**Background**
We rent and sell rehabilitation equipment to physiotherapy clinics and to patients at home. After ankle surgery or a stroke, the joint has to be moved slowly for many minutes, several times a day. We need a powered ankle rehabilitation orthosis: a boot in a stand that moves the foot against the lower leg, with the patient seated or lying down.

**Goals**
- Move the ankle from 20° toe up to 35° toe down when lying. When seated, at least 10° toe down.
- Give 25 N m at the ankle at up to 4° a second, and never more than 35 N m.
- Carry a lower leg and foot of 6 kg.
- Fit either foot, up to 265 mm long, and calves up to 110 mm wide.
- With the supply cut, the foot must not drop, yet the patient must be able to push it free with no more than 15 N m.
- Padded linings come out for washing without tools.

**Constraints**
- 3,000 a year, at a works cost of no more than €320 without adapter and handset.
- The stand takes at most 320 x 230 mm of floor or bed, measured over everything at its sides. Height with the calf upright is at most 500 mm.
- At most 8 kg, with adapter and handset.
- It runs from our isolated mains adapter: 12 V, 36 W, with a 5.5 x 2.1 mm barrel plug and the patient's stop button in its line. Commands come from our radio handset.
- Sessions last up to an hour, indoors at 10 to 35 °C. Hard surfaces are wiped with disinfectant.
- No opening wider than 4 mm may lead to the drive's moving parts.
- The finished set will be assessed to IEC 60601-1.

The designer's answer:

**What the ankle asks for**

The power is small: 25 N m at 4° a second is 25 x 0.07 = 1.75 W. The torque is what costs money, together with the demand that a patient can push the foot free when the supply is off. The 6 kg leg, taken as acting 130 mm ahead of the ankle, asks for 6 x 9.81 x 0.13 = 7.7 N m. The foot half of the boot, about 3 kg centred some 70 mm ahead by my estimate, adds 2 N m. So the unpowered drive has to hold about 10 N m and yield below 15. That rules out both a free-running drive and a self-locking one.

I put the ankle axis 85 mm above the foot's lining. From the heel lining to the toe edge there are 295 mm, enough for the 265 mm foot. A smaller foot has a lower ankle and will shift a little in its straps. That stays open: insoles have to lift it to the axis, and the buyer has to name the smallest foot.

**Keeping the ankle narrow**

The obvious place for the drive is on the ankle axis. But a 36 mm motor with encoder is 65 mm long. From the calf arm's outer face, 69 mm off centre, it reaches 134 mm. With 103 mm on the other side that makes 237 mm before any reducer, and 230 is the limit. A worm wheel at the ankle with the motor up the calf would be narrower, but a wheel of 37 mm radius has 25 / 0.037 = 676 N on its teeth. That means costly metal gears, with the motor's weight on the patient's shin.

So the drive goes under the sole. A slider runs along it, and a link joins the slider to a lever that extends one calf arm below the pivot. A telescoping actuator could do the same, but it swings as it pushes and needs free room around it. The slider stays parallel to the sole and suits a shallow cover. Everything electrical then rides on the foot, and no wire crosses the ankle.

The lever is 82 mm long and leans back 20°, which keeps its effective arm between 75 and 83 mm over the whole 55°. The slider travels 79 mm. Rated torque needs 25 / 0.075 = 333 N at the toe-down end, where the arm is shortest. The 35 N m ceiling is reached where it is longest, at 35 / 0.083 = 420 N.

**From motor to slider**

A plain trapezoidal screw is cheap, but at 10 x 2 mm its thread climbs only about 4°, and friction locks it. The foot would be trapped. I take a rolled 10 x 2 ball screw, driven through a four-start worm at 6.25:1. I estimate that this train yields to a push of about 11 N m unpowered; that has to be measured.

At 333 N the screw needs 333 x 0.002 / 2π = 0.106 N m, and the worm 17 mN m before losses. I expect 61% efficiency cold and 78% run in. Cold, the motor must give 28 mN m, or 0.77 A at 36 mN m/A, plus its idle current. A brushed 12 V motor of the 555 size stalls at 2.8 A, so it has plenty. Top speed is 5.8 mm/s at the slider and 1,100 rpm at the motor, against 3,000 free.

Torque is limited by chopping the motor current at about 0.9 A, in hardware, whatever the controller asks. A load cell would be more exact, but the cost aim speaks against it. The price is that the limit drifts with friction.

The wheel's teeth see only about 0.134 / 0.0106 = 13 N, or 6 MPa at their roots, a tenth of acetal's strength, so acetal on a knurled steel hub will do. A 608 and a 628 bearing take the screw's thrust, one each way. The worm has its own flanged bearing, which keeps thrust off the motor.

The link pushes 41 mm to one side of the screw, so the slider wants to yaw with 420 x 0.041 = 17 N m. A 15 mm ball guide takes that and the roll from the link's slope, together at about half its static rating by my estimate. The link itself sees up to 450 N, since it slopes 20° at the toe-up end. The crossbar that carries it is an 8 mm pin of 42CrMo4, loaded 18 mm from the slider: 8.1 N m, or about 160 MPa. Its 7 mm groove for the set screw, just inside the slider, has still to be worked out for fatigue. The lever is 3 mm steel and about 26 mm wide where it leaves its hub, which gives 56 MPa.

Roller switches end the sweep, each opening the bridge for its own direction. About 2° further on, the ball nut meets a urethane ring, which stops the armature if the patient drives it. Hall sensors read a magnet on the slider, so the angle is known at power-on.

**The boot in its stand**

The pivots' outer ends lie in open slots in the stand, so the boot swings back by hand for lying and lifts out for carrying. The axis stands 172 mm up. The cover's hump, over motor and gears, could swing past a floor 160 mm below the axis; the contact mat under the cover takes 7 mm more.

Seated, the long underside of the cover meets two rubber bumpers on that floor at 16° toe down. I slope this face to lie flat there. The bumpers are 7 mm high and the mat is 5 mm thick, so the floor does not trip it. Stopping the motor a few degrees early would not ensure that, since the boot can tip forward in its open slots. A tilt sensor tells the controller to stop at that angle while the calf is upright; further travel would lift the boot in its open slots.

**Where tooling pays**

At 3,000 a year I spend tooling only where it pays. Cradle and calf shell are laser-cut 3 mm steel, folded or rolled, then powder coated. The stand's cheeks are too tall for our press brake, so it gets a die, which also punches its openings. Cover and link guard are ABS mouldings, shaped to leave a two-part mould without slides. Gear housing and slider are sawn from hollow extrusions and milled. The ball screw, guide, motor and bearings are catalogue parts, and the contact mat is bought cut to shape. Linings are die-cut foam on hook tape.

**Assembly and service**

The actuator is built on the bench. Dowels in the sole place rail, housing and end block. The rail goes on first, then the board, then the actuator. The ball nut's flange is tightened after the slider's screws, once the nut has centred itself on the screw. Front buffer, end block and leads follow, then the cover, with the contact mat glued on, on four screws. The cradle is hung between the calf arms on two shouldered pins, which turn in greased bronze bushes. Link and guard follow, then heel lining and straps. Four screws open the drive for service. The torque trimmer is set with the cover off, on a run-in drive.

**Against the brief**

- Range: 20° up and 35° down lying as drawn, but narrowly missed if a switch trips 0.8 mm early, which costs up to 0.6°. Both switches must move outward by as much. Seated it is met, 16° down, which relies on the controller's program, still to be written.
- Torque: 25 N m is met warm, with 31 N m at the worst lever position. Cold, it is narrowly missed: I expect 24.6 N m in the last degrees of toe down. The 35 N m ceiling is missed: only a trimmed current limit holds it, and if that fails, the stalled motor's 2.8 A can give some 120 N m. A slip clutch in the worm wheel's hub must hold the ceiling then. Still to be worked out is one that fits a hub 12 mm across and slips between 0.106 N m, for the rated torque, and 0.134 N m, for the ceiling: a band of 12% either way at most, since the screw's changing friction narrows it. The current limit can then rise by the 2% missing cold, to be tested on a cold drive. The clutch's scatter has to be tested, and it adds cost.
- Speed: met by calculation, 4° a second at 1,100 rpm, against 3,000 x (1 - 0.9 / 2.8) = 2,000 at the current limit.
- Leg of 6 kg: met, about 10 N m with the boot's own weight, against 24.6 at the worst.
- Fit: met, 295 mm for the foot and 122 mm between the calf pad's sides, for either foot; small feet await their insoles.
- Holding and pushing free: estimated at 11 N m, only just above the 10 it must hold; to be tested, also cold, when friction is higher. Pushing up against the weight takes 11 + 10 = 21 N m and misses the 15. A spring must balance the weight, unless the buyer, still to be asked, leaves it out of the 15. A foot which friction fails to hold could fall at up to 20° a second, so cutting the supply also switches 22 Ω across the motor, through a relay's resting contact. Without any friction, 10 N m is then 0.19 A through 26.3 Ω with the motor's own, and the foot sinks at about 5° a second. Weight aside, a push of 15 N m, 4 above friction, moves it at about 2°. The resistor's value has to be tested against pushing free.
- Washable linings: met. The straps are sewn round their slots and can only be wiped.
- Size: met, 280 x 206 mm and 447 mm high.
- Mass: not shown. My budget is 7.4 kg with adapter and handset, too near the 8 until the pieces are added up.
- Supply: met. The motor's 0.9 A limit is 11 W of the 36.
- Handset: the board has a radio module for it; the link is to be tested.
- Hour-long sessions: to be tested. The motor sheds up to 0.9² x 4.3 = 3.5 W inside a closed cover.
- Indoor temperatures and wiping: to be tested. The pivots have grease but no seals.
- Openings to the drive: met, 3 mm at most round the guard; the contact mat is glued over the hole for its own lead.
- IEC 60601-1: to be tested.
- Cost: not costed. The brushed motor, catalogue screw and guide, laser-cut steel and missing load cell serve it; the contact mat does not. The parts list has to be priced against the €320 before release.

Two weak spots remain. Under peak load I expect the lever to sway 2.6 mm sideways, with 2.9 mm free on either side. The pivots' end play can take 0.3 mm of that, which leaves nothing, so the lever must be stiffened or given more room; its sway needs measuring early. And when the patient is seated, the cover closes on the stand's floor, where a hand could be caught. The slow speed and the current limit soften that but do not remove it. So a contact mat covers the long underside, but for two notches over the bumpers, and the controller's program has to stop and reverse the motor when it is pressed. Its trip force has to be tested. The hump is still bare, and comes down to 10 mm above the floor, where fingers could be caught unsensed. It needs a 5 mm mat of its own, wired to the same input.

**A drive that can wrench or pinch**

The slip clutch with its higher current limit and the hump's mat are not yet in the model that follows. Both hold up the release: no patient's foot goes in before they are fitted and tested, nor before the motor's resistor and the contact mat have passed their tests.

design.py (build123d, millimetres) builds the pieces and their assembly, and ends with product, the parts list, where each made piece names the folder of its shop programs. Its other words: bodies: what moves as one, the first standing still; joins: how the copies of a body hold; joints: a tree, each at 0 in the pose drawn; after: joints that move first; holds_by: the pair that keeps a setting, or hand, or load; stops: copies that meet at the end of a range; loops: pins that close a linkage; couples: gears, screws, belts and cables; followers: pushed along until they touch; cables: drawn only; order: each copy with the way it comes from, and how far; show: about six seconds of the product at work; slack: loose by nature, but captive; carries: the load of its use; yearly: how many are made in a year; spec: the ratings, loads, sizes and flows of such a product; lead: screwed in along its way; drives: what moves each axis; tools: tool points with their payload; unit: two parts of one bought reducer or screw. Part 1 of 3:

FILE: design.py
"""Powered ankle trainer: a calf shell and a foot cradle on one ankle axis, hung in a stand.

A worm-driven ball screw under the sole moves a slider; a link from the slider to a lever on the
far calf arm turns the foot, inside a guard. Foot pieces are drawn with x along the sole and the ankle axis at the origin.
"""

from functools import cache
from math import acos, asin, atan2, cos, degrees, hypot, pi, radians, sin, sqrt, tan

from build123d import *


# ---- Axes
PIVOT_Z = 172  # ankle axis above the floor
POSE = 16  # toe down, with the calf upright and the cover lying on the stand
TOE_UP, TOE_DOWN = 20, 35  # the 55 degree sweep
SITTING_TOE_DOWN = POSE  # the controller's limit while its tilt sensor finds the calf upright, since the cover then lies on the stand
RATED, PEAK, SPEED = 25, 35, 4  # N m and degrees a second at the ankle
LYING, RECLINE = 90, 108  # in use, and until the calf band lands on the bed
LEAD_BEND, TRAIL = (-84, 0, -115), -125

# ---- Sheet steel
SHEET, BEND_R = 3.04, 3
LEAD_IN = 0.3  # chamfer on seats and bores
M3_CLEAR_D = 3.6  # in cut and moulded pieces

# ---- Stand; outlines are corners (x, z, radius)
STAND_W = 180
STAND_REAR, STAND_FRONT = -80, 200
PAD_T, PAD_L, PAD_W, PAD_Y, PAD_INSET = 2, 65, 20, 71, 3  # one under each corner
BUMPER_D, BUMPER_H, BUMPER_X, BUMPER_Y = 20, 7, 143.5, 44  # two on the floor carry the boot, under the cover's front screw wells
STAND_TOP_REAR = [(STAND_REAR, 30.5, 6), (28.5, 49, 22), (-22.5, 178, 7)]
STAND_TOP_FRONT = [(182, 32.5, 12), (STAND_FRONT, 28, 5)]
STAND_WINDOW = [(23.5, 141, 5.5), (66.5, 34, 9), (139, 34, 6)]
FORK_W, FORK_LEAN = 8.5, 26  # the slot for the sleeve opens up and back
FORK_REAR, FORK_FRONT, FORK_R = 13, 57, 8.5  # corners of its two horns along the slot
FLOOR_NOTCH_L, FLOOR_NOTCH_W, FLOOR_NOTCH_R = 52, 84, 20
FLOOR_SLOTS, FLOOR_SLOT_L, FLOOR_SLOT_W = (35, 95, 155), 66, 14

# ---- Foot cradle
CRADLE_W = 126
SOLE = -93  # underside of the sole plate
HEEL, TOE = -68, 238
CHEEK = [(HEEL, SOLE, 0), (HEEL, -74, 3), (-37, -58.5, 18), (-23, -5, 0), (34, -5, 0), (66, -40, 20), (TOE, -72, 6), (TOE, SOLE, 0)]
FAR_CHEEK = [CHEEK[0], (HEEL, -78, 10), (-76, -57.5, 12), (-31, 0, 0), *CHEEK[4:]]  # its fuller heel closes the guard from behind
CHEEK_DISC_R = 37.5
WEB_W, WEB_T = 50, 1.5  # strap webbing
SLOT_L, SLOT_W = 53, 4.5
INSTEP_SLOT = (55, -45, -48)  # x, z, angle
FOREFOOT_SLOT = (136, -78, 0)  # two thicknesses clear of the bend
HEEL_SLOT, HEEL_SLOT_L, HEEL_SLOT_W = (-27, -44.5, 76), 23, 3
DIAL_R, DIAL_T, DIAL_SKIRT, DIAL_HUB_D = 35.5, 1, 3.5, 21
TICK_STEP, TICK_W, TICK_DEEP, TICK_END, TICK_SHORT, TICK_LONG = 5, 0.3, 0.3, 34.5, 3.5, 6.5
LABEL, LABEL_L, LABEL_H, LABEL_T = (-17.5, -69.5), 40, 21, 0.5

# ---- Pivots
PIVOT_D, PIVOT_SEAT_D, PIVOT_BUSH_L, PIVOT_FLANGE_D, PIVOT_FLANGE_T = 12, 15, 3.4, 20, 2.6  # the bush's two ends are the thrust faces
JOURNAL_D, BUSH_SEAT_D, BUSH_L, BUSH_FLANGE_D, BUSH_FLANGE_T = 8, 10, 3, 14, 1  # in the link's eyes
BUSH_PRESS, BUSH_PLAY, END_PLAY = 0.04, 0.08, 0.3  # pressing in takes half of the play
CHEEK_OUT = CRADLE_W / 2
CHEEK_IN = CHEEK_OUT - SHEET
ARM_IN = CHEEK_OUT + PIVOT_FLANGE_T + END_PLAY
ARM_OUT = ARM_IN + SHEET
PIN_HEAD_D, PIN_HEAD_T, PIN_THREAD, PIN_THREAD_L, PIN_CHAMFER = 18, 2.5, 6, 10, 0.5
PIN_JOURNAL_L = PIVOT_BUSH_L + PIVOT_FLANGE_T + 2 * END_PLAY
PIN_KEY, PIN_KEY_DEEP = 3, 3
SLEEVE_D, SLEEVE_BORE, SLEEVE_NECK_D, SLEEVE_RIM_D, SLEEVE_RIM_T = 20, 6.1, 8, 12, 0.6
NECK_IN, NECK_OUT = STAND_W / 2 - SHEET - 1, STAND_W / 2 + 2.5  # room for a cheek that is bent a little off square
NUT_Y = NECK_OUT + (SLEEVE_RIM_D - SLEEVE_NECK_D) / 2 + SLEEVE_RIM_T
PIN_L = NUT_Y + 8 - ARM_IN + PIN_JOURNAL_L  # under the head

# ---- Calf shell
CALF_BACK, CALF_FRONT, CALF_TOP, BAND_BOTTOM, CALF_CORNER_R = -87, 26, 275, 160, 30
ARM_CURVE = [(-66.5, BAND_BOTTOM, 22), (-27, 72, 290)]
ARM_END = [(-24.5, -8, 3), (0, -16, 20), (CALF_FRONT, -8, 3)]
ARM_TOP_R = 42
SHIN_SLOT_X, SHIN_SLOT_Z = 16.5, (82.5, 199)
WINDOW_Z, WINDOW_L, WINDOW_W = 29.5, 14, 7
LEVER_R, LEVER_LEAN, LEVER_W, LEVER_TIP_R = 82, 20, 32, 10  # on the far arm, leaning back
LEVER_EYE = (-LEVER_R * sin(radians(LEVER_LEAN)), -LEVER_R * cos(radians(LEVER_LEAN)))

# ---- Soft goods
FOAM_T, CALF_PAD_BOTTOM, CALF_PAD_INSET = 5, 42, 1
CALF_PAD_CURVE = [(-54, 134, 20), (-30, 76, 100), (-26.5, CALF_PAD_BOTTOM, 4)]  # its rear edge
FOLD_R = 1.6 + WEB_T / 2  # webbing folded round a sheet edge or a ring
STRAP_LIFT = 1.5  # the shin straps ride at the top of their slots
RING_WIRE, RING_L, RING_W, RING_R, RING_X = 3, 55, 12, 3, 36
RING_FOLD = RING_W / 2 + (RING_WIRE + WEB_T) / 2 - FOLD_R  # from the ring's middle to the webbing's folds
SHIN_CROWN_X, SHIN_CROWN_R, STRAP_CORNER_R = 54, 100, 12
INSTEP_ARCH, FOREFOOT_ARCH, FOOT_CROWN_R = (32, 8), (43, 12), 400  # rise and corner radius
SEWN_END, HOOK_END = 20, 50  # where the two ends of a foot strap lie across the arch
WRAP_W = 2 * (CHEEK_IN - WEB_T) - 0.3
CUP_BACK, CUP_CORNER_R, CUP_BOTTOM, CUP_TOP = -62, 30, -79, 9
WRAP_SIDE = [(CUP_BACK, SOLE, 0), (CUP_BACK, -72, 4), (-30, -54, 20), (90, -52, 100), (150, -47, 60), (196, -58, 0), (236, -66, 5), (236, SOLE, 0)]
CUP_SIDE = [(CUP_BACK - 5, CUP_BOTTOM, 0), (CUP_BACK - 5, CUP_TOP, 0), (CUP_BACK + CUP_CORNER_R + 1, CUP_TOP, 0), (20, 52, 5), (29, 54, 4), (61, 10, 4), (35, -25, 20), (35, CUP_BOTTOM, 4)]
FLAP, FLAP_W, FLAP_T, FLAP_LEG, FLAP_LAP = (166, -46, 16), 56, 3, 24, 16  # x, z, slope of the toe flaps
TAB_W, TAB_H, TAB_T, TAB_Z, STUD_Z = 44, 46, 2 * FOAM_T, -65, -59  # the heel cushion is two layers

# ---- Sole cover
COVER_W, COVER_WALL, COVER_EDGE_R, DRAFT = 116, 2.5, 4, 1
COVER_REAR, COVER_FRONT = -44, 231
REST = PIVOT_Z - PAD_T - SHEET - BUMPER_H  # from the ankle axis to the tops of the bumpers, on which the long underside lies
COVER_REST = [(x, (x * sin(radians(POSE)) - REST) / cos(radians(POSE)), r) for x, r in ((104, 100), (COVER_FRONT - 1, 5))]
COVER_SIDE = [(COVER_REAR - 0.3, SOLE + 8, 0), (COVER_REAR + 0.6, -109.5, 10), (24, -158, 22), (62, -139.5, 30), *COVER_REST, (COVER_FRONT + 1, SOLE + 8, 0)]
COVER_SCREWS = [(x, y) for x in (-26, 182) for y in (-44, 44)]
WELL_D, WELL_WALL, WELL_FLOOR, WELL_BLEND = 9.5, 2, 3, 0.8
GROMMET_W, GROMMET_H, GROMMET_Z, LEAD_D = 8, 9.5, -98.5, 4
MAT_X, MAT_L, MAT_W, MAT_T = 132, 108, 104, 5  # the contact mat under the long underside, placed as it lies on the stand
MAT_NOTCH = (8.5, 35, 21)  # from the mat's middle, length, depth; the bumpers enter on an arc
MAT_LEAD, MAT_HOLE_D = (150, -44), 8.5  # the mat's plug passes this hole, which the mat then closes

# ---- Guard over lever, link and crossbar, on the far side
GUARD_SIDE = [(-36, -7.5, 8), (-80, -63, 15), (-30, -98, 30), (9, -98, 20), (33, -115, 15), (146.5, -115, 15), (146.5, -82.5, 14), (104, -82.5, 40), (42, -66, 6), (30, -23, 8)]
GUARD_OUT, GUARD_EDGE_R, GUARD_GAP, GUARD_DRAFT = 82.5, 5, 1.5, 1.5  # the gap is to the calf arm's hub
GUARD_SCREWS, EAR_R, EAR_T = [(-62, -82), (42.5, -47), (92, -73)], 5, 3
GUARD_LABEL = (-12, -60)

# ---- Actuator
SCREW_Y, SCREW_Z = 31, SOLE - 14
SCREW_D, SCREW_LEAD, SCREW_TAIL_D, SCREW_TAIL_L = 10, 2, 6, 11  # rolled ball screw 1002
NUT_D, NUT_BODY_L, NUT_FLANGE_D, NUT_FLANGE_T, NUT_FLATS, NUT_PCD, NUT_HOLE_D = 18, 23, 35, 5, 22, 27, 4.5  # its SFK1002 nut
NUT_BOLTS = [(NUT_PCD / 2 * cos(radians(angle)), NUT_PCD / 2 * sin(radians(angle))) for angle in (30, 150, 210, 330)]
MODULE, TEETH, STARTS, WORM_D, BACKLASH = 0.8, 25, 4, 10, 0.12
WORM_ANGLE = degrees(asin(STARTS * MODULE / WORM_D))
WORM_PITCH = pi * MODULE / cos(radians(WORM_ANGLE))
WORM_LEAD = STARTS * WORM_PITCH
FLANK = degrees(atan2(tan(radians(20)), cos(radians(WORM_ANGLE))))  # in the worm's axial section, which is the wheel's plane
WHEEL_D = TEETH * WORM_PITCH / pi
WORM_DROP = 15.6
WHEEL_W, HUB_REAR, HUB_FRONT, CROSS_PIN_D = 8, 3.5, 4.5, 2
HUB_D, HUB_SEAT_D, HUB_SPACER_D, HUB_BORE, WHEEL_PRESS = 12, 11, 10.6, 8.02, 0.04
WORM_HUB_L, WORM_RELIEF_D, WORM_RELIEF_L, WORM_BORE_D, WORM_BORE_L = 5, 7.8, 3.8, 3.2, 14
WORM_NECK_D, WORM_SET_L = 5.5, 4
FRONT_BEARING, REAR_BEARING, WORM_BEARING = (8, 12.5, 22, 7), (8, 12.8, 24, 8), (4, 5.6, 9, 4)  # 608, 628 and F684: bore, inner ring, outside, width
WORM_FLANGE_D, WORM_FLANGE_T, WORM_FLANGE_ROOM_D = 10.3, 1, 11
HOUSING_X, HOUSING_W, HOUSING_BELOW, HOUSING_R, HOUSING_VOID_D, HOUSING_FLOOR = -2.5, 35, 26.5, 3, 14, 4
HOUSING_ABOVE = SOLE - SCREW_Z
WORM_X = REAR_BEARING[3] + HUB_REAR + WHEEL_W / 2  # this and the following are measured from the lid's face of the housing
WHEEL_ROOM_L = WORM_X + WHEEL_W / 2 + HUB_FRONT
CROSS_PIN_X = WHEEL_ROOM_L - HUB_FRONT / 2
SHOULDER_X = WHEEL_ROOM_L + FRONT_BEARING[3]
HOUSING_L = SHOULDER_X + HOUSING_FLOOR
HOUSING_HOLES_Y, PIN_WAY_D, PLUG_THREAD, PLUG_L = 13.5, 3.4, 4, 4
HOUSING_SCREWS, HOUSING_DOWELS = [[(x, side * HOUSING_HOLES_Y) for x in places for side in (-1, 1)] for places in ((14, 30), (22,))]
DOWEL_D, DOWEL_L, DOWEL_FIT, DOWEL_SLOT_L = 3, 6, 0.02, 3.6  # tight in the sole; free in the housing, which has a hole for one and a slot for the other
WORM_ROOM_L = 26
GASKET_T, GASKET_SQUEEZE, LID_T, LID_HOLE_D, LID_BELOW = 0.25, 0.16, 1.9, 14, 24
LID_INSET = 0.5  # the lid's edge stays behind the faces that seat on the motor and the sole
LID_X = -GASKET_T * (1 - GASKET_SQUEEZE)  # the squeezed gasket gives the bearings their end play
LID_SCREWS = [(side * HOUSING_HOLES_Y, z) for side in (-1, 1) for z in (9.5, -20)]
CAP_L, CAP_W, CAP_HOLE_D = 31, 14, 8.5
WASHER_T = 1.6
MOTOR_D, MOTOR_L, MOTOR_PILOT_D, MOTOR_PILOT_L, MOTOR_HOLES = 36, 57, 13, 3.5, 25  # 555 frame
MOTOR_SHAFT_D, MOTOR_SHAFT_L, MOTOR_FLAT, ENCODER_D, ENCODER_L = 3.175, 17, 1.2, 30, 8
MOTOR_Y = SCREW_Y - HOUSING_W / 2
WORM_Y = MOTOR_Y + MOTOR_PILOT_L + 0.5
WORM_SET_Y = WORM_Y + WORM_HUB_L / 2
RAIL_X, RAIL_Y, RAIL_L, RAIL_W, RAIL_H, RAIL_PITCH = 25.5, -4.5, 150, 15, 10, 40  # MGN15 rail and MGN15H carriage
RAIL_HOLES, RAIL_SINK = [RAIL_L / 2 + RAIL_PITCH * (k - 1.5) for k in range(4)], 4.5
RAIL_SCREWS = [(RAIL_X + x, RAIL_Y) for x in RAIL_HOLES]
RAIL_DOWELS = [(x, y - (RAIL_W + DOWEL_D) / 2) for x, y in RAIL_SCREWS[::3]]  # the rail's datum edge lies against them
CARRIAGE_X, CARRIAGE_L, CARRIAGE_W, CARRIAGE_H, CARRIAGE_GAP, CARRIAGE_HOLES, CARRIAGE_TAP = 22.5, 58.8, 32, 16, 4, 25, 4
SLIDER_L, BOSS_L, SLIDER_PLATE_T, SLIDER_CAM_Y, SLIDER_SIDE_Y, RAMP = 42, 27, 7, -29.5, 54, 7
SLIDER_SEAT_Z, SLIDER_TOP, LIP_TOP, BOSS_BOTTOM = SOLE - CARRIAGE_H, SOLE - 1, -101.8, SCREW_Z - 11.5
SLIDER_UNDER = SLIDER_SEAT_Z - SLIDER_PLATE_T
SEAT_PLAY = 0.16
SEAT_NEAR, SEAT_FAR = [RAIL_Y + side * (CARRIAGE_W + SEAT_PLAY) / 2 for side in (-1, 1)]  # the seat's shoulders back up the screws against the link's yaw
SLIDER_SECTION = [
    (SLIDER_CAM_Y, SLIDER_UNDER, 0), (15, SLIDER_UNDER, 5), (19, BOSS_BOTTOM, 0), (48, BOSS_BOTTOM, 0), (SLIDER_SIDE_Y, -112, 0), (SLIDER_SIDE_Y, SLIDER_TOP, 0),
    (SEAT_FAR, SLIDER_TOP, 0), (SEAT_FAR, SLIDER_SEAT_Z, 0), (SEAT_NEAR, SLIDER_SEAT_Z, 0), (SEAT_NEAR, LIP_TOP, 0), (SLIDER_CAM_Y, LIP_TOP, 0)]
NECK_R, SEAT_RELIEF = 1.5, 0.3  # the two corners where the boss joins the plate; the seat's is a groove that dips under the seat
SLIDER_BOLTS = [(CARRIAGE_X + i * CARRIAGE_HOLES / 2, RAIL_Y + j * CARRIAGE_HOLES / 2) for i in (-1, 1) for j in (-1, 1)]
BOSS_STEP_Y, NUT_ROOM_D = SEAT_FAR - 0.3, NUT_D + 1  # the nut centres itself on the screw before its flange is tightened
MAGNET, MAGNET_D, MAGNET_T, MAGNET_Z, MAGNET_ROOM_D = (SLIDER_L / 2, -25), 6, 3, -106.5, 6.1
CROSS_X, CROSS_Z, CROSS_DEEP = 10, -100, 12  # the crossbar's place in the slider
CROSS_PRESS, CROSS_GROOVE_D, CROSS_GROOVE_W, CROSS_SET_L = 0.02, 7, 3.4, 6
LINK_L, LINK_EYE_R, LINK_WAIST = 107, 10, 14
COLLAR_D, COLLAR_T, RIVET_D, RIVET_HEAD_D = 12, 1.5, 6.1, 9
LINK_Y = ARM_OUT + COLLAR_T
LINK_CLIP, WORM_CLIP, CLIP_PLAY, CLIP_TIP = (6, 12, 0.7), (3.2, 7, 0.6), 0.1, 1.5  # DIN 6799: groove, outside, thickness
EYE_L = SHEET + BUSH_FLANGE_T + END_PLAY  # a pin's length from the link's face to its clip
BUFFER_D, BUFFER_BORE, BUFFER_L, BUFFER_SEAT_D, BUFFER_SEAT_DEEP = 18, 13, 8, 18.1, 2  # a ring round the screw at each end of the nut's travel
BLOCK_L, BLOCK_W, BLOCK_BELOW, BLOCK_DOWEL_D = 12.7, 31.75, 10.7, 3.2
BLOCK_SCREWS, BLOCK_DOWELS = [[(x, side * y) for side in (-1, 1)] for x, y in ((5, 11), (8.5, 4.5))]
NUT_SCREW_HEAD, SCREW_SPARE = 4, 2.5  # how far these stand ahead of the nut's flange at the front stop
BOARD_X, BOARD_Y, BOARD_L, BOARD_W, BOARD_T, BOARD_R, STANDOFF_D, STANDOFF_L = -12, -22, 184, 32, 1.6, 2, 4.2, 8
BOARD_Z = SOLE + SHEET - STANDOFF_L
BOARD_HOLES = [(4.5, 27.5), (47, 14), (94, 27.5), (179.5, 4.5)]
SOCKETS = {"supply": (6, 4.5, 2), "motor": (46.5, 26.5, 2), "encoder": (82, 26.5, 4), "mat": (108, 26.5, 2)}  # JST XH headers: x, y on the board, poles
PLUG_H = 9.8
SWITCH_L, SWITCH_H, SWITCH_T, SWITCH_HINGE, SWITCH_HOLES, SWITCH_ARM, ROLLER_D = 19.8, 10.2, 6.4, (2.5, 0.5), 6.8, 14.5, 4.8  # SS-01GL2; the hinge is given from the corner, the holes from the hinge
ROLLER_FREE, ROLLER_TRIPS, ROLLER_PRESSED = 18.5, 14.5, 13.2  # from the holes; every switch has opened by 13.7
SWITCH_Y = SLIDER_CAM_Y - ROLLER_PRESSED + SWITCH_HOLES
SWITCH_TRIP = RAMP + ROLLER_PRESSED - ROLLER_TRIPS + ROLLER_D / 2 * (1 - sqrt(2))  # how far the ramp has run over the roller by then


def lever_pin_at(toe_down):
    """The lever's eye, seen from the foot."""
    swing = radians(toe_down - LEVER_LEAN)
    return LEVER_R * sin(swing), -LEVER_R * cos(swing)


def slider_at(toe_down):
    """The slider's rear face along the sole."""
    x, z = lever_pin_at(toe_down)
    return x + sqrt(LINK_L**2 - (z - CROSS_Z) ** 2) - CROSS_X


# The switches trip at the ends of the sweep. 2 degrees on, the nut meets a buffer; at 3.5, the slider meets the gear housing or the nut's screws the end block.
SLIDER_X, SLIDER_REAR, SLIDER_FRONT = slider_at(POSE), slider_at(-TOE_UP), slider_at(TOE_DOWN)
OVERRUN = SLIDER_REAR - HOUSING_X - HOUSING_L
STOP_X = SLIDER_FRONT + OVERRUN + BOSS_L + NUT_FLANGE_T
PIN_NOTCH = (SLIDER_REAR + CROSS_X - OVERRUN - 6, SLIDER_FRONT + CROSS_X + OVERRUN + 6, CROSS_Z - JOURNAL_D / 2 - 1)  # in the cover's far wall, under the guard
ROLLERS_X = (SLIDER_REAR + SWITCH_TRIP, SLIDER_FRONT + SLIDER_L - SWITCH_TRIP)
STANDOFFS = [(BOARD_X + u, BOARD_Y - v) for u, v in BOARD_HOLES]
HOUSING_FEET, HOUSING_PINS = [[(HOUSING_X + x, SCREW_Y + y) for x, y in places] for places in (HOUSING_SCREWS, HOUSING_DOWELS)]
BLOCK_X = STOP_X + NUT_SCREW_HEAD
BLOCK_FEET, BLOCK_PINS = [[(BLOCK_X + x, SCREW_Y + y) for x, y in places] for places in (BLOCK_SCREWS, BLOCK_DOWELS)]
DOWELS = HOUSING_PINS + RAIL_DOWELS + BLOCK_PINS
ON_FLOOR = (Align.CENTER, Align.CENTER, Align.MIN)
HANGING = (Align.CENTER, Align.CENTER, Align.MAX)


# ---- Sketch helpers
def outline(corners):
    """A face through corners (u, v, radius)."""
    with BuildSketch() as sketch:
        with BuildLine():
            FilletPolyline(*[c[:2] for c in corners], radius=[c[2] for c in corners], close=True)
        make_face()
    face = sketch.face()
    return Sketch([face if face.normal_at().Z > 0 else -face])


def channel(width, radius, wall, depth=400):
    """A U-section that opens toward +v, its outer floor on v = 0."""
    with BuildSketch() as sketch:
        with Locations((0, depth / 2)):
            RectangleRounded(width, depth, radius)
            RectangleRounded(width - 2 * wall, depth - 2 * wall, radius - wall, mode=Mode.SUBTRACT)
    return sketch.sketch


def runs(path):
    """The straights (from, to, heading) of webbing drawn round circles (x, y, radius; + turns left, 0 is an end)."""
    found = []
    for (x0, y0, r0), (x1, y1, r1) in zip(path, path[1:]):
        heading = atan2(y1 - y0, x1 - x0) - asin((r1 - r0) / hypot(x1 - x0, y1 - y0))
        right = Vector(sin(heading), -cos(heading))
        found.append((Vector(x0, y0) + right * r0, Vector(x1, y1) + right * r1, heading))
    return found


def webbing(path, thick):
    """The edge view of a strip laid along that path."""
    straights = runs(path)
    lefts = [Vector(-sin(h), cos(h)) * thick / 2 for _, _, h in straights]
    with BuildSketch() as sketch:
        with BuildLine():
            for side in (1, -1):
                for k, (start, end, heading) in enumerate(straights):
                    Line(start + lefts[k] * side, end + lefts[k] * side)
                    if k + 1 < len(straights):
                        TangentArc(end + lefts[k] * side, straights[k + 1][0] + lefts[k + 1] * side, tangent=(cos(heading), sin(heading)))
            Line(straights[0][0] + lefts[0], straights[0][0] - lefts[0])
            Line(straights[-1][1] + lefts[-1], straights[-1][1] - lefts[-1])
        make_face()
    return sketch.sketch


def turned(profile):
    """A solid of revolution about z from points (diameter, z)."""
    with BuildPart() as part:
        with BuildSketch(Plane.XZ):
            Polygon(*[(d / 2, z) for d, z in profile], align=None)
        revolve(axis=Axis.Z)
    return part.part


def vee(tip_d, mouth_d, pitch_d, width, flank):
    """A thread groove that is `width` wide at the pitch diameter."""
    half = lambda d: width / 2 + (d - pitch_d) / 2 * tan(radians(flank))
    return [(tip_d, -half(tip_d)), (mouth_d, -half(mouth_d)), (mouth_d, half(mouth_d)), (tip_d, half(tip_d))]


# ---- Stand
def stand_cheek():
    fork = Pos(0, PIVOT_Z) * Rot(0, 0, FORK_LEAN)
    on_fork = lambda u, v, r: (*tuple((fork * Pos(u, v)).position)[:2], r)
    horns = [on_fork(-FORK_W / 2, FORK_REAR, 5), on_fork(-FORK_W / 2, 0, 0), on_fork(FORK_W / 2, 0, 0), on_fork(FORK_W / 2, FORK_FRONT, FORK_R)]
    with BuildSketch() as cheek:
        add(outline([(STAND_REAR, PAD_T, 0), *STAND_TOP_REAR, *horns, *STAND_TOP_FRONT, (STAND_FRONT, PAD_T, 0)]))
        with Locations(fork):
            Circle(FORK_W / 2, mode=Mode.SUBTRACT)
        add(outline(STAND_WINDOW), mode=Mode.SUBTRACT)
    return cheek.sketch


def stand_floor_openings():
    with BuildSketch() as openings:
        with Locations((STAND_REAR, 0)):
            RectangleRounded(2 * FLOOR_NOTCH_L, FLOOR_NOTCH_W, FLOOR_NOTCH_R)
        with Locations(*[(x, 0) for x in FLOOR_SLOTS]):
            SlotOverall(FLOOR_SLOT_L, FLOOR_SLOT_W, rotation=90)
    return openings.sketch


def make_stand():
    with BuildPart() as part:
        extrude(Plane.YZ * Pos(0, PAD_T) * channel(STAND_W, BEND_R + SHEET, SHEET), amount=STAND_FRONT + 10, both=True)
        extrude(Plane.XZ * stand_cheek(), amount=STAND_W, both=True, mode=Mode.INTERSECT)
        extrude(stand_floor_openings(), amount=PAD_T + SHEET + 1, mode=Mode.SUBTRACT)
    return part.part


def make_stand_pad():
    with BuildPart() as part:
        with BuildSketch():
            RectangleRounded(PAD_L, PAD_W, 3)
        extrude(amount=PAD_T)
    return part.part


# ---- Calf
def calf_window():
    with BuildSketch() as window:
        with Locations((0, WINDOW_Z)):
            SlotOverall(WINDOW_L, WINDOW_W, rotation=90)
    return window.sketch


def calf_side():
    with BuildSketch() as side:
        add(outline([(CALF_BACK - 5, CALF_TOP, 0), (CALF_BACK - 5, BAND_BOTTOM, 0), *ARM_CURVE, *ARM_END, (CALF_FRONT, CALF_TOP, ARM_TOP_R)]))
        with Locations(*[(SHIN_SLOT_X, z) for z in SHIN_SLOT_Z]):
            RectangleRounded(SLOT_W, SLOT_L, 1.5, mode=Mode.SUBTRACT)
        add(calf_window(), mode=Mode.SUBTRACT)
    return side.sketch


def calf_lever():
    """The far arm's lever and its round hub, which keeps an even gap to the guard as it turns"""
    root = Vector(LEVER_W / 2, 0).rotate(Axis.Z, -LEVER_LEAN)
    (start, tip_in, heading), (tip_out, end, _) = runs([(-root.X, -root.Y, 0), (*LEVER_EYE, LEVER_TIP_R), (root.X, root.Y, 0)])
    with BuildSketch() as lever:
        with BuildLine():
            Polyline(tip_out, end, start, tip_in)
            TangentArc(tip_in, tip_out, tangent=(cos(heading), sin(heading)))
        make_face()
        Circle(CHEEK_DISC_R)
        fillet([v for v in lever.vertices() if -CHEEK_DISC_R < v.Y < -LEVER_W / 2], 3)
        add(calf_window(), mode=Mode.SUBTRACT)
    return lever.sketch


def make_calf_shell():
    with BuildPart() as part:
        with BuildLine(Plane.XY.offset(-CALF_TOP)) as wrap:
            FilletPolyline((2 * CALF_FRONT, -ARM_OUT), (CALF_BACK, -ARM_OUT), (CALF_BACK, ARM_OUT), (2 * CALF_FRONT, ARM_OUT), radius=CALF_CORNER_R)
        side = extrude(Plane.XZ * calf_side(), amount=CRADLE_W, both=True, mode=Mode.PRIVATE)
        skin = Shell.extrude(wrap.wire(), (0, 0, 3 * CALF_TOP)) & side
        thicken(skin.faces(), amount=-SHEET)  # so the edge stays square to the sheet in the rolled corners
        extrude(Plane.XZ.offset(-ARM_IN) * calf_lever(), amount=SHEET, dir=(0, 1, 0))
        with Locations(Plane.XZ.offset(-ARM_IN), Plane.ZX.offset(-ARM_IN)):
            CounterSinkHole(SLEEVE_BORE / 2, SLEEVE_BORE / 2 + LEAD_IN, SHEET, 90)
        with Locations(Plane.ZX.offset(ARM_OUT) * Pos(*LEVER_EYE[::-1])):
            CounterSinkHole(RIVET_D / 2, RIVET_D / 2 + LEAD_IN, SHEET, 90)
        with Locations(Plane.XZ.offset(-ARM_IN) * Pos(*LEVER_EYE)):
            CounterSinkHole(RIVET_D / 2, RIVET_HEAD_D / 2, SHEET, 90)
    return part.part


def calf_pad_side():
    front, top, corner = CALF_FRONT - CALF_PAD_INSET, CALF_TOP - CALF_PAD_INSET, CALF_BACK + CALF_CORNER_R + 2
    with BuildSketch() as side:
        add(outline([(CALF_BACK - 5, top, 0), (CALF_BACK - 5, BAND_BOTTOM, 0), (corner, BAND_BOTTOM, 0), *CALF_PAD_CURVE,
                     (front, CALF_PAD_BOTTOM, 3), (front, top, ARM_TOP_R - CALF_PAD_INSET)]))
        with Locations(*[(CALF_FRONT, z) for z in SHIN_SLOT_Z]):
            RectangleRounded(2 * (CALF_FRONT - SHIN_SLOT_X) + SLOT_W + 2, SLOT_L + 2, 2, mode=Mode.SUBTRACT)
    return side.sketch


def make_calf_pad():
    with BuildPart() as part:
        extrude(Pos(CALF_BACK + SHEET, 0) * Rot(0, 0, -90) * channel(2 * ARM_IN, CALF_CORNER_R - SHEET, FOAM_T), amount=CALF_TOP + 10)
        extrude(Plane.XZ * calf_pad_side(), amount=CRADLE_W, both=True, mode=Mode.INTERSECT)
    return part.part


# Straps, as the circles that their webbing runs round
ARM_MID, CHEEK_MID, BAR_X = ARM_IN + SHEET / 2, CHEEK_IN + SHEET / 2, SHIN_SLOT_X + SLOT_W / 2
LAP = WEB_T + 0.05  # layers that are sewn or hooked to each other
RING_LOOP_PATH = [  # its lapped ends are bar-tacked; the stitches are not drawn
    (BAR_X + 5, FOLD_R - ARM_MID, 0), (BAR_X, -ARM_MID, FOLD_R), (RING_X - RING_FOLD, -ARM_MID, FOLD_R), (BAR_X + 5, FOLD_R + LAP - 4 - ARM_MID, 4), (BAR_X, FOLD_R + LAP - ARM_MID, 0)]
# The far end is sewn round its slot; the near end runs through the ring and is laid back with hook and loop.
SHIN_STRAP_PATH = [
    (39.5, ARM_MID - FOLD_R, 0), (BAR_X, ARM_MID, -FOLD_R), (32, ARM_MID + FOLD_R - STRAP_CORNER_R, -STRAP_CORNER_R), (SHIN_CROWN_X - SHIN_CROWN_R, 0, -SHIN_CROWN_R),
    (RING_X + RING_FOLD, -ARM_MID, FOLD_R), (SHIN_CROWN_X - SHIN_CROWN_R, 0, SHIN_CROWN_R + LAP), (SHIN_CROWN_X + 1, 14, 0)]


def foot_strap_path(rise, corner_r):
    """From the end that is sewn round the far slot, over the foot, out through the near slot, and back on top with hook and loop."""
    crown_y, outer, inner = rise - FOOT_CROWN_R, CHEEK_MID + FOLD_R, CHEEK_MID - FOLD_R
    crown = lambda layer: FOOT_CROWN_R + layer * LAP
    under = lambda x, radius: (x, crown_y + sqrt((radius + 0.02) ** 2 - x**2))  # a short straight leads on to the crown

    def corner(leg_x, layer, turn):
        r = corner_r + layer * LAP
        return (*under(leg_x - r if leg_x > 0 else leg_x + r, crown(layer) - r), turn * r)

    sewn = [(*under(SEWN_END, crown(-1)), 0), (0, crown_y, -crown(-1)), corner(inner, -1, -1), (CHEEK_MID, 0, FOLD_R)]
    arch = [corner(outer, 0, 1), (0, crown_y, crown(0)), corner(-inner, 0, 1), (-CHEEK_MID, 0, -FOLD_R)]
    laid_back = [corner(-outer, 1, -1), (0, crown_y, -crown(1)), (*under(HOOK_END, crown(1)), 0)]
    return sewn + arch + laid_back


FLAP_Y = WRAP_W / 2 - FOAM_T - FLAP_T / 2
TOE_FLAP_PATH = [(-FLAP_Y, -FLAP_LEG, 0), (10 - FLAP_Y, -10, -10), (FLAP_LAP, 0, 0)]


def strap(path, width=WEB_W, thick=WEB_T):
    with BuildPart() as part:
        extrude(webbing(path, thick), amount=width / 2, both=True)
    return part.part


def make_ring_loop():
    return strap(RING_LOOP_PATH)


def make_shin_strap():
    return strap(SHIN_STRAP_PATH)


def make_instep_strap():
    return strap(foot_strap_path(*INSTEP_ARCH))


def make_forefoot_strap():
    return strap(foot_strap_path(*FOREFOOT_ARCH))


def make_toe_flap():
    return strap(TOE_FLAP_PATH, FLAP_W, FLAP_T)


# ---- Foot
def cradle_cheek(corners):
    with BuildSketch() as cheek:
        add(outline(corners))
        Circle(CHEEK_DISC_R)
        for x, z, angle in (INSTEP_SLOT, FOREFOOT_SLOT):
            with Locations((x, z)):
                RectangleRounded(SLOT_L, SLOT_W, 1.5, rotation=angle, mode=Mode.SUBTRACT)
        with Locations(HEEL_SLOT[:2]):
            SlotOverall(HEEL_SLOT_L, HEEL_SLOT_W, rotation=HEEL_SLOT[2], mode=Mode.SUBTRACT)
    return cheek.sketch


SUNK_D = 6.8  # countersink for ISO 10642 M3


def make_foot_cradle():
    """The drive hangs straight on its sole, where one jig places the dowels of rail and gear housing."""
    with BuildPart() as cheeks:
        for corners, side in ((CHEEK, 1), (FAR_CHEEK, -1)):
            extrude(Plane.XZ * cradle_cheek(corners), amount=side * CRADLE_W)
    with BuildPart() as part:
        extrude(Plane.YZ * Pos(0, SOLE) * channel(CRADLE_W, BEND_R + SHEET, SHEET), amount=TOE + 10, both=True)
        add(cheeks.part, mode=Mode.INTERSECT)
        with Locations(Plane.XZ.offset(CHEEK_OUT), Plane.ZX.offset(CHEEK_OUT)):
            CounterSinkHole(PIVOT_SEAT_D / 2, PIVOT_SEAT_D / 2 + LEAD_IN, SHEET, 90)
        with Locations(*[Plane.ZX.offset(CHEEK_OUT) * Pos(z, x) for x, z in GUARD_SCREWS]):  # tapped M3
            Hole(3 / 2, SHEET)
        for d, places in ((3, COVER_SCREWS + RAIL_SCREWS), (DOWEL_D - DOWEL_FIT, DOWELS), (STANDOFF_D, STANDOFFS)):  # tapped M3, reamed, and clinch holes
            with Locations(*[(x, y, SOLE + SHEET) for x, y in places]):
                Hole(d / 2, SHEET)
        with Locations(*[(x, y, SOLE + SHEET) for x, y in HOUSING_FEET + BLOCK_FEET]):
            CounterSinkHole(3.4 / 2, SUNK_D / 2, SHEET, 90)
    return part.part


def dial_outline():
    with BuildSketch() as sketch:
        Circle(DIAL_R)
        with Locations((0, -DIAL_SKIRT)):
            Rectangle(3 * DIAL_R, 2 * DIAL_R, align=(Align.CENTER, Align.MIN), mode=Mode.INTERSECT)
        Circle(DIAL_HUB_D / 2, mode=Mode.SUBTRACT)
    return sketch.sketch


TICKS = [(angle, TICK_SHORT if angle % (2 * TICK_STEP) else TICK_LONG) for angle in range(0, 181, TICK_STEP)]


def make_dial():
    with BuildPart() as part:
        extrude(dial_outline(), amount=DIAL_T)
        with BuildSketch(Plane.XY.offset(DIAL_T)):
            for angle, length in TICKS:
                with PolarLocations(TICK_END - length / 2, 1, angle):
                    Rectangle(length, TICK_W)
        extrude(amount=-TICK_DEEP, mode=Mode.SUBTRACT)
    return part.part


def make_warning_label():
    with BuildPart() as part:
        with BuildSketch():
            RectangleRounded(LABEL_L, LABEL_H, 1)
        extrude(amount=LABEL_T)
    return part.part


def make_foot_wrap():
    with BuildPart() as part:
        extrude(Plane.YZ * Pos(0, SOLE + SHEET) * channel(WRAP_W, 2 * FOAM_T, FOAM_T), amount=TOE + 10, both=True)
        extrude(Plane.XZ * outline(WRAP_SIDE), amount=CRADLE_W, both=True, mode=Mode.INTERSECT)
    return part.part


CUP_W = WRAP_W - 2 * FOAM_T


def make_heel_cup():
    with BuildPart() as part:
        extrude(Pos(CUP_BACK, 0) * Rot(0, 0, -90) * channel(CUP_W, CUP_CORNER_R, FOAM_T), amount=-SOLE, both=True)
        extrude(Plane.XZ * outline(CUP_SIDE), amount=CRADLE_W, both=True, mode=Mode.INTERSECT)
    return part.part


STUD_BARREL_D = 5


def heel_cushion_face():
    with BuildSketch() as sketch:
        RectangleRounded(TAB_W, TAB_H, 8)
        with Locations((0, STUD_Z - TAB_Z)):
            Circle(STUD_BARREL_D / 2, mode=Mode.SUBTRACT)
    return sketch.sketch


def make_heel_cushion():
    with BuildPart() as part:
        extrude(heel_cushion_face(), amount=FOAM_T)
    return part.part


@cache
def cover_body(inset=0.0):
    """The cover's outside, or with an inset the room within; both run on above the rim."""
    half, lean = COVER_W / 2 - inset, tan(radians(DRAFT))
    with BuildSketch() as side:
        add(outline(COVER_SIDE))
        if inset:
            offset(amount=-inset, kind=Kind.INTERSECTION)
    with BuildPart() as part:
        with BuildSketch(Plane.YZ):
            Polygon(*[(way * (half + (z - SOLE) * lean), z) for way, z in ((-1, -170), (1, -170), (1, -80), (-1, -80))], align=None)
        extrude(amount=TOE + 10, both=True)
        extrude(Plane.XZ * side.sketch, amount=COVER_W, both=True, mode=Mode.INTERSECT)
        fillet([e for e in part.edges() if abs(e.center().Y) > half / 2 and e.center().Z < SOLE + 4], COVER_EDGE_R - inset)
    return part.part


def cover_wells(inside):
    """The screw wells, which widen toward the underside."""
    top_d, top = (WELL_D, SOLE - WELL_FLOOR) if inside else (WELL_D + 2 * WELL_WALL, SOLE)
    with BuildPart() as part:
        with Locations(*[(x, y, top) for x, y in COVER_SCREWS]):
            Cone(top_d / 2 + 50 * tan(radians(DRAFT)), top_d / 2, 50, align=HANGING)
        if inside:
            fillet(part.edges().group_by(Axis.Z)[-1], WELL_BLEND)
    return part.part


@cache
def cover_room():
    """All that the mould's core keeps free: the hollow, the holes for screws and the mat's lead, and the notches for crossbar and lead."""
    with BuildPart() as room:
        add(cover_body(COVER_WALL))
        add(cover_wells(inside=False), mode=Mode.SUBTRACT)
        fillet([e for e in room.edges(Select.NEW) if e.geom_type != GeomType.LINE], WELL_BLEND)
        with Locations(*[(x, y, SOLE + 1) for x, y in COVER_SCREWS]):
            Cylinder(M3_CLEAR_D / 2, WELL_FLOOR + 1, align=HANGING)
        with Locations((*MAT_LEAD, SOLE - 20)):
            Cylinder(MAT_HOLE_D / 2, 20, align=HANGING)
        x0, x1, z = PIN_NOTCH
        extrude(Plane.XZ.offset(-COVER_W / 2) * outline([(x0 - 1, SOLE + 1, 0), (x0, z, 4), (x1, z, 4), (x1 + 1, SOLE + 1, 0)]), amount=COVER_WALL + 1, both=True)
        y, z = GROMMET_W / 2, SOLE - GROMMET_H
        extrude(Plane.YZ.offset(COVER_REAR) * outline([(-y - 0.4, SOLE + 1, 0), (-y, z, 1), (y, z, 1), (y + 0.4, SOLE + 1, 0)]), amount=COVER_WALL + 1.5, both=True)
    return room.part


def make_sole_cover():
    with BuildPart() as part:
        add(cover_body())
        split(bisect_by=Plane.XY.offset(SOLE), keep=Keep.BOTTOM)
        add(cover_room(), mode=Mode.SUBTRACT)
        add(cover_wells(inside=True), mode=Mode.SUBTRACT)
    return part.part


@cache
def guard_body(inset=0.0):
    """The guard's outside, or with an inset the room within; both run on past the rim."""
    with BuildPart() as part:
        with BuildSketch(Plane.XZ.offset(-COVER_W / 2)):
            add(outline(GUARD_SIDE))
            if inset:
                offset(amount=-inset)
        extrude(amount=COVER_W / 2 + inset - GUARD_OUT, taper=GUARD_DRAFT)
        fillet(part.faces().sort_by(Axis.Y)[-1].edges(), GUARD_EDGE_R - inset)
    return part.part


@cache
def guard_land():
    """What the guard's rim follows: the far cheek, its bend, the cover's wall, and the calf arm's hub."""
    wall, hub_r, hub_y = COVER_W / 2 + 0.3, CHEEK_DISC_R + GUARD_GAP, ARM_OUT + GUARD_GAP
    with BuildPart() as land:
        with BuildSketch(Plane.YZ):
            Polygon((0, PIVOT_Z), (0, -PIVOT_Z), (wall, -PIVOT_Z), (wall, SOLE - 0.5), (CHEEK_OUT, SOLE + 2.5), (CHEEK_OUT, PIVOT_Z), align=None)
        extrude(amount=TOE, both=True)
        with Locations(Plane.ZX.offset(CHEEK_OUT)):
            Cone(hub_r + 0.5, hub_r, hub_y - CHEEK_OUT, align=ON_FLOOR)
    return land.part


@cache
def guard_outside():
    """The body with its ears, each of which runs in toward the wall."""
    rim = outline(GUARD_SIDE).face().outer_wire()
    with BuildPart() as part:
        add(guard_body())
        with BuildSketch(Plane.XZ.offset(-CHEEK_OUT)):
            for ear in GUARD_SCREWS:
                inward = (rim.closest_points(ear)[0] - Vector(ear)).normalized()
                SlotCenterPoint(Vector(ear) + inward * EAR_R, ear, 2 * EAR_R)
        extrude(amount=-EAR_T)
    return part.part


@cache
def guard_room():
    """All that the mould's core keeps free: the hollow and the screw holes."""
    with BuildPart() as room:
        add(guard_body(COVER_WALL))
        with Locations(*[Plane.ZX.offset(CHEEK_OUT) * Pos(z, x) for x, z in GUARD_SCREWS]):
            Cylinder(M3_CLEAR_D / 2, EAR_T, align=ON_FLOOR)
    return room.part


def make_link_guard():
    """No gap round it is wider than 3 mm. Its wall leaves the lever room to sway under load."""
    with BuildPart() as part:
        add(guard_outside())
        add(guard_room(), mode=Mode.SUBTRACT)
        add(guard_land(), mode=Mode.SUBTRACT)
    return part.part


# ---- Pivots and link; turned profiles are points (diameter, z)
PIN_PILOT_D, PIN_PILOT_DEEP = 3.1, 4
PIVOT_PIN_HEAD = [(PIN_HEAD_D - 1.6, -PIN_HEAD_T), (PIN_HEAD_D, 0.8 - PIN_HEAD_T)]
PIVOT_PIN_SHANK = [(PIN_HEAD_D, 0), (PIVOT_D, 0), (PIVOT_D, PIN_JOURNAL_L - PIN_CHAMFER), (PIVOT_D - 2 * PIN_CHAMFER, PIN_JOURNAL_L), (PIN_THREAD, PIN_JOURNAL_L),
                   (PIN_THREAD, PIN_L - 0.6), (PIN_THREAD - 1.2, PIN_L)]


def make_pivot_pin():
    """Clamped to the calf arm by its shoulder; a key in its tip holds it while the nut is tightened to 6 N m."""
    with BuildPart() as part:
        add(turned([(0, -PIN_HEAD_T), *PIVOT_PIN_HEAD, *PIVOT_PIN_SHANK, (0, PIN_L)]))
        with Locations((0, 0, PIN_L)):
            Hole(PIN_PILOT_D / 2, PIN_PILOT_DEEP)
        with BuildSketch(Plane.XY.offset(PIN_L)):
            RegularPolygon(PIN_KEY / 2, 6, major_radius=False)
        extrude(amount=-PIN_KEY_DEEP, mode=Mode.SUBTRACT)
    return part.part


SLEEVE_L = NUT_Y - ARM_OUT
SLEEVE_FOOT = [(SLEEVE_D - 2 * LEAD_IN, 0), (SLEEVE_D, LEAD_IN)]
SLEEVE_SIDE = [(SLEEVE_D, NECK_IN - ARM_OUT - (SLEEVE_D - SLEEVE_NECK_D) / 2), (SLEEVE_NECK_D, NECK_IN - ARM_OUT), (SLEEVE_NECK_D, NECK_OUT - ARM_OUT),
               (SLEEVE_RIM_D, SLEEVE_L - SLEEVE_RIM_T), (SLEEVE_RIM_D, SLEEVE_L)]


def make_stand_sleeve():
    """A spool: its two cones lead the stand's cheek on to the neck from 5 mm aside, and its rim carries the nut."""
    return turned([(SLEEVE_BORE + 2 * LEAD_IN, 0), *SLEEVE_FOOT, *SLEEVE_SIDE, (SLEEVE_BORE, SLEEVE_L), (SLEEVE_BORE, LEAD_IN)])


def bush_side(seat_d, length, flange_d):
    d = seat_d + BUSH_PRESS
    return [(flange_d, 0), (d, 0), (d, length - 0.4), (d - 0.4, length)]


def flanged_bush(journal_d, seat_d, length, flange_d, flange_t):
    bore, mouth = journal_d + BUSH_PLAY, journal_d + BUSH_PLAY + 2 * LEAD_IN
    return turned([(mouth, -flange_t), (flange_d, -flange_t), *bush_side(seat_d, length, flange_d), (mouth, length), (bore, length - LEAD_IN), (bore, LEAD_IN - flange_t)])


PIVOT_BUSH = (PIVOT_D, PIVOT_SEAT_D, PIVOT_BUSH_L, PIVOT_FLANGE_D, PIVOT_FLANGE_T)
LINK_BUSH = (JOURNAL_D, BUSH_SEAT_D, BUSH_L, BUSH_FLANGE_D, BUSH_FLANGE_T)


def make_pivot_bush():
    return flanged_bush(*PIVOT_BUSH)


def make_bush():
    return flanged_bush(*LINK_BUSH)


def link_outline():
    with BuildSketch() as sketch:
        with Locations((0, 0), (LINK_L, 0)):
            Circle(LINK_EYE_R)
        Rectangle(LINK_L, LINK_WAIST, align=(Align.MIN, Align.CENTER))
        fillet([v for v in sketch.vertices() if abs(abs(v.Y) - LINK_WAIST / 2) < 0.01], 10)
    return sketch.sketch


def make_link():
    with BuildPart() as part:
        extrude(link_outline(), amount=SHEET)
        with Locations((0, 0, SHEET), (LINK_L, 0, SHEET)):
            CounterSinkHole(BUSH_SEAT_D / 2, BUSH_SEAT_D / 2 + LEAD_IN, SHEET, 90)
    return part.part


def clip_end(d, clip, z):
    """A shaft's end with the groove for an E-clip, from z on."""
    groove_d, _, thick = clip
    far = z + thick + CLIP_PLAY
    return [(d, z), (groove_d, z), (groove_d, far), (d, far), (d, far + CLIP_TIP - 0.5), (d - 1, far + CLIP_TIP)]


LEVER_PIN_EYE = [(COLLAR_D, COLLAR_T), (JOURNAL_D, COLLAR_T), *clip_end(JOURNAL_D, LINK_CLIP, COLLAR_T + EYE_L)]
RIVET_HEAD = [(0, -SHEET), (RIVET_HEAD_D, -SHEET), (RIVET_D, (RIVET_HEAD_D - RIVET_D) / 2 - SHEET)]
CROSS_D, CROSSBAR_COLLAR = JOURNAL_D + CROSS_PRESS, LINK_Y - SLIDER_SIDE_Y
CROSSBAR_SHANK = [(CROSS_D - 0.8, -CROSS_DEEP), (CROSS_D, 1 - CROSS_DEEP), (CROSS_D, CROSSBAR_COLLAR - COLLAR_T), (COLLAR_D, CROSSBAR_COLLAR - COLLAR_T)]
CROSSBAR_EYE = [(COLLAR_D, CROSSBAR_COLLAR), (JOURNAL_D, CROSSBAR_COLLAR), *clip_end(JOURNAL_D, LINK_CLIP, CROSSBAR_COLLAR + EYE_L)]


def make_lever_pin():
    """A shouldered stud whose tail is riveted flush into the lever's countersink, clear of the cheek."""
    return turned([*RIVET_HEAD, (RIVET_D, 0), (COLLAR_D, 0), *LEVER_PIN_EYE, (0, LEVER_PIN_EYE[-1][1])])


def make_crossbar():
    """Pressed into the slider, and kept there by a set screw in its groove; it carries the link outside the cover."""
    with BuildPart() as part:
        add(turned([(0, -CROSS_DEEP), *CROSSBAR_SHANK, *CROSSBAR_EYE, (0, CROSSBAR_EYE[-1][1])]))
        with BuildSketch(Plane.XY.offset(-CROSS_DEEP / 2)):
            Circle(COLLAR_D / 2)
            Circle(CROSS_GROOVE_D / 2, mode=Mode.SUBTRACT)
        extrude(amount=CROSS_GROOVE_W / 2, both=True, mode=Mode.SUBTRACT)
    return part.part


# ---- Actuator
HOUSING_SECTION = [(way * HOUSING_W / 2, z, r) for way, z, r in ((-1, -HOUSING_BELOW, HOUSING_R), (1, -HOUSING_BELOW, HOUSING_R), (1, HOUSING_ABOVE, 1), (-1, HOUSING_ABOVE, 1))]
M3_DEEP, M3_DRILL_D, M3_DRILL_DEEP = 7, 2.5, 8.5
M4_DEEP, M4_DRILL_D, M4_DRILL_DEEP = 8.5, 3.3, 10.5
DOWEL_DEEP = 4.5

def make_gear_housing():
    """Sawn from an extrusion. Both bearing seats are bored from the lid's side, which faces the heel."""
    with BuildPart() as part:
        extrude(Plane.YZ * outline(HOUSING_SECTION), amount=HOUSING_L)
        with Locations(Plane.ZY):
            Hole(HOUSING_VOID_D / 2, HOUSING_L)
            Hole(FRONT_BEARING[2] / 2, SHOULDER_X)
            CounterSinkHole(REAR_BEARING[2] / 2, REAR_BEARING[2] / 2 + LEAD_IN, WHEEL_ROOM_L, 90)
            with Locations(*[(z, y) for y, z in LID_SCREWS]):
                CounterBoreHole(M3_DRILL_D / 2, 3 / 2, M3_DEEP, M3_DRILL_DEEP)
        with Locations(Plane.YZ.offset(HOUSING_L)):
            Hole(BUFFER_SEAT_D / 2, BUFFER_SEAT_DEEP)
        with Locations(Plane.XZ.offset(HOUSING_W / 2)):
            with Locations((WORM_X, -WORM_DROP)):
                CounterSinkHole(MOTOR_PILOT_D / 2, MOTOR_PILOT_D / 2 + LEAD_IN, WORM_ROOM_L, 90)
                with GridLocations(MOTOR_HOLES, 0, 2, 1):
                    Hole(3.4 / 2, HOUSING_W)
        with Locations(Plane.ZX.offset(HOUSING_W / 2) * Pos(-WORM_DROP, WORM_X)):
            CounterBoreHole(WORM_BEARING[2] / 2, WORM_FLANGE_ROOM_D / 2, WORM_FLANGE_T, HOUSING_W / 2)
        with Locations(Plane.XY.offset(HOUSING_ABOVE)):
            with Locations(*HOUSING_SCREWS):
                CounterBoreHole(M3_DRILL_D / 2, 3 / 2, M3_DEEP, M3_DRILL_DEEP)
            with Locations(*HOUSING_DOWELS):
                CounterSinkHole((DOWEL_D + DOWEL_FIT) / 2, DOWEL_D / 2 + LEAD_IN, DOWEL_DEEP, 90)
            with Locations((CROSS_PIN_X, 0)):  # the way in for the cross pin, which the sole then closes
                Hole(PIN_WAY_D / 2, HOUSING_ABOVE)
        with BuildSketch(Plane.XY.offset(HOUSING_ABOVE)):
            with Locations(HOUSING_DOWELS[1]):
                SlotOverall(DOWEL_SLOT_L, DOWEL_D + DOWEL_FIT, rotation=90)
        extrude(amount=-DOWEL_DEEP, mode=Mode.SUBTRACT)
        with Locations(Location((WORM_X, WORM_SET_Y - SCREW_Y, -HOUSING_BELOW), (180, 0, 0))):  # the way in for the worm's set screw, tapped for a plug
            Hole(PLUG_THREAD / 2, HOUSING_BELOW - WORM_DROP)
    return part.part


def make_end_block():
    """The front stop, which carries a buffer. Its underside slopes with the cover."""
    with BuildPart() as part:
        with BuildSketch(Plane.XZ):
            Polygon((0, -BLOCK_BELOW), (BLOCK_L, BLOCK_L * tan(radians(POSE)) - BLOCK_BELOW), (BLOCK_L, HOUSING_ABOVE), (0, HOUSING_ABOVE), align=None)
        extrude(amount=BLOCK_W / 2, both=True)
        with Locations(Plane.ZY):
            Hole(BUFFER_SEAT_D / 2, BUFFER_SEAT_DEEP)
        with Locations(*[(x, y, HOUSING_ABOVE) for x, y in BLOCK_SCREWS]):
            CounterBoreHole(M3_DRILL_D / 2, 3 / 2, M3_DEEP, M3_DRILL_DEEP)
        with Locations(*[(x, y, HOUSING_ABOVE) for x, y in BLOCK_DOWELS]):
            CounterSinkHole(BLOCK_DOWEL_D / 2, BLOCK_DOWEL_D / 2 + LEAD_IN, DOWEL_DEEP, 90)
    return part.part


LID_FACE = (LID_HOLE_D, HOUSING_W - 2 * LID_INSET, HOUSING_ABOVE - LID_INSET)
GASKET_FACE = (REAR_BEARING[2] + 0.2, HOUSING_W, HOUSING_ABOVE - 0.2)


def lid_face(hole_d, width, top):
    with BuildSketch() as sketch:
        with Locations((0, -LID_BELOW)):
            RectangleRounded(width, LID_BELOW + top, HOUSING_R, align=(Align.CENTER, Align.MIN))
        Circle(hole_d / 2, mode=Mode.SUBTRACT)
        with Locations(*LID_SCREWS):
            Circle(3.4 / 2, mode=Mode.SUBTRACT)
    return sketch.sketch


def make_gear_lid():
    with BuildPart() as part:
        extrude(lid_face(*LID_FACE), amount=LID_T)
    return part.part


def make_lid_gasket():
    with BuildPart() as part:
        extrude(lid_face(*GASKET_FACE), amount=GASKET_T)
    return part.part


def worm_cap_face():
    with BuildSketch() as sketch:
        RectangleRounded(CAP_L, CAP_W, HOUSING_R)
        Circle(CAP_HOLE_D / 2, mode=Mode.SUBTRACT)
        with GridLocations(MOTOR_HOLES, 0, 2, 1):
            Circle(3.4 / 2, mode=Mode.SUBTRACT)
    return sketch.sketch


def make_worm_cap():
    """Under the motor's screws, it shuts the flange of the worm's bearing into its counterbore."""
    with BuildPart() as part:
        extrude(worm_cap_face(), amount=LID_T)
    return part.part


WORM_START = WORM_HUB_L + WORM_RELIEF_L
WORM_END = WORM_START + WORM_LEAD
WORM_TIP_D, WORM_ROOT_D = WORM_D + 2 * MODULE, WORM_D - 2.5 * MODULE
WORM_GROOVE = vee(WORM_ROOT_D, WORM_TIP_D + 0.4, WORM_D, WORM_PITCH / 2, FLANK)
WORM_CLIP_Z = MOTOR_Y + HOUSING_W - WORM_Y
WORM_SHOULDER = WORM_CLIP_Z - WORM_BEARING[3]
WORM_JOURNAL = [(WORM_NECK_D, WORM_END), (WORM_NECK_D, WORM_SHOULDER), (WORM_BEARING[0], WORM_SHOULDER), *clip_end(WORM_BEARING[0], WORM_CLIP, WORM_CLIP_Z)]
WORM_TIP = WORM_JOURNAL[-1][1]


def worm_thread():
    """One lead of the right-hand thread from z = 0 up, where a groove lies on +x."""
    with BuildPart() as groove:
        with BuildLine() as way:
            Helix(WORM_LEAD, WORM_LEAD, WORM_ROOT_D / 2)
        with BuildSketch(Plane.XZ):
            Polygon(*[(d / 2, z) for d, z in WORM_GROOVE], align=None)
        sweep(path=way.line, is_frenet=True)
    with BuildPart() as thread:
        Cylinder(WORM_TIP_D / 2, WORM_LEAD, align=ON_FLOOR, rotation=(0, 0, 45))
        for k in range(-STARTS, STARTS + 1):
            with Locations((0, 0, k * WORM_PITCH)):
                add(groove.part, mode=Mode.SUBTRACT)
    return thread.part


@cache
def make_worm():
    """Its shoulder and a clip pass the thrust to the flanged bearing, so that the motor's shaft only turns it."""
    with BuildPart() as part:
        add(turned([(0, 0), (WORM_TIP_D, 0), (WORM_TIP_D, WORM_HUB_L), (WORM_RELIEF_D, WORM_HUB_L), (WORM_RELIEF_D, WORM_START), (0, WORM_START)]))
        with Locations((0, 0, WORM_START)):
            add(worm_thread())
        add(turned([(0, WORM_END), *WORM_JOURNAL, (0, WORM_TIP)]))
        with Locations(Rot(180, 0, 0)):
            CounterSinkHole(WORM_BORE_D / 2, WORM_BORE_D / 2 + LEAD_IN, WORM_BORE_L, 90)
        with Locations(Plane.YZ.offset(WORM_TIP_D / 2) * Pos(0, WORM_HUB_L / 2)):  # tapped M3, for the set screw on the shaft's flat
            Hole(3 / 2, WORM_TIP_D / 2)
    return part.part


def wheel_teeth():
    """Involute teeth, one of them on +x."""
    pitch_r, pressure = WHEEL_D / 2, radians(FLANK)
    base_r, tip_r, root_r = pitch_r * cos(pressure), pitch_r + MODULE, pitch_r - 1.25 * MODULE
    involute = lambda a: tan(a) - a
    half = lambda r: pi / 2 / TEETH - BACKLASH / WHEEL_D + involute(pressure) - involute(acos(min(base_r / r, 1)))
    with BuildSketch() as sketch:
        with BuildLine():
            for k in range(TEETH):
                at = lambda r, side, k=k: Vector(r * cos(2 * pi * k / TEETH + side * half(r)), r * sin(2 * pi * k / TEETH + side * half(r)))
                for side in (-1, 1):
                    Line(at(root_r, side), at(base_r, side))
                    ThreePointArc(at(base_r, side), at(pitch_r, side), at(tip_r, side))
                Line(at(tip_r, -1), at(tip_r, 1))
                Line(at(root_r, 1), at(root_r, -1, k + 1))
        make_face()
    return sketch.face()


WHEEL_BORE = HUB_SEAT_D - WHEEL_PRESS
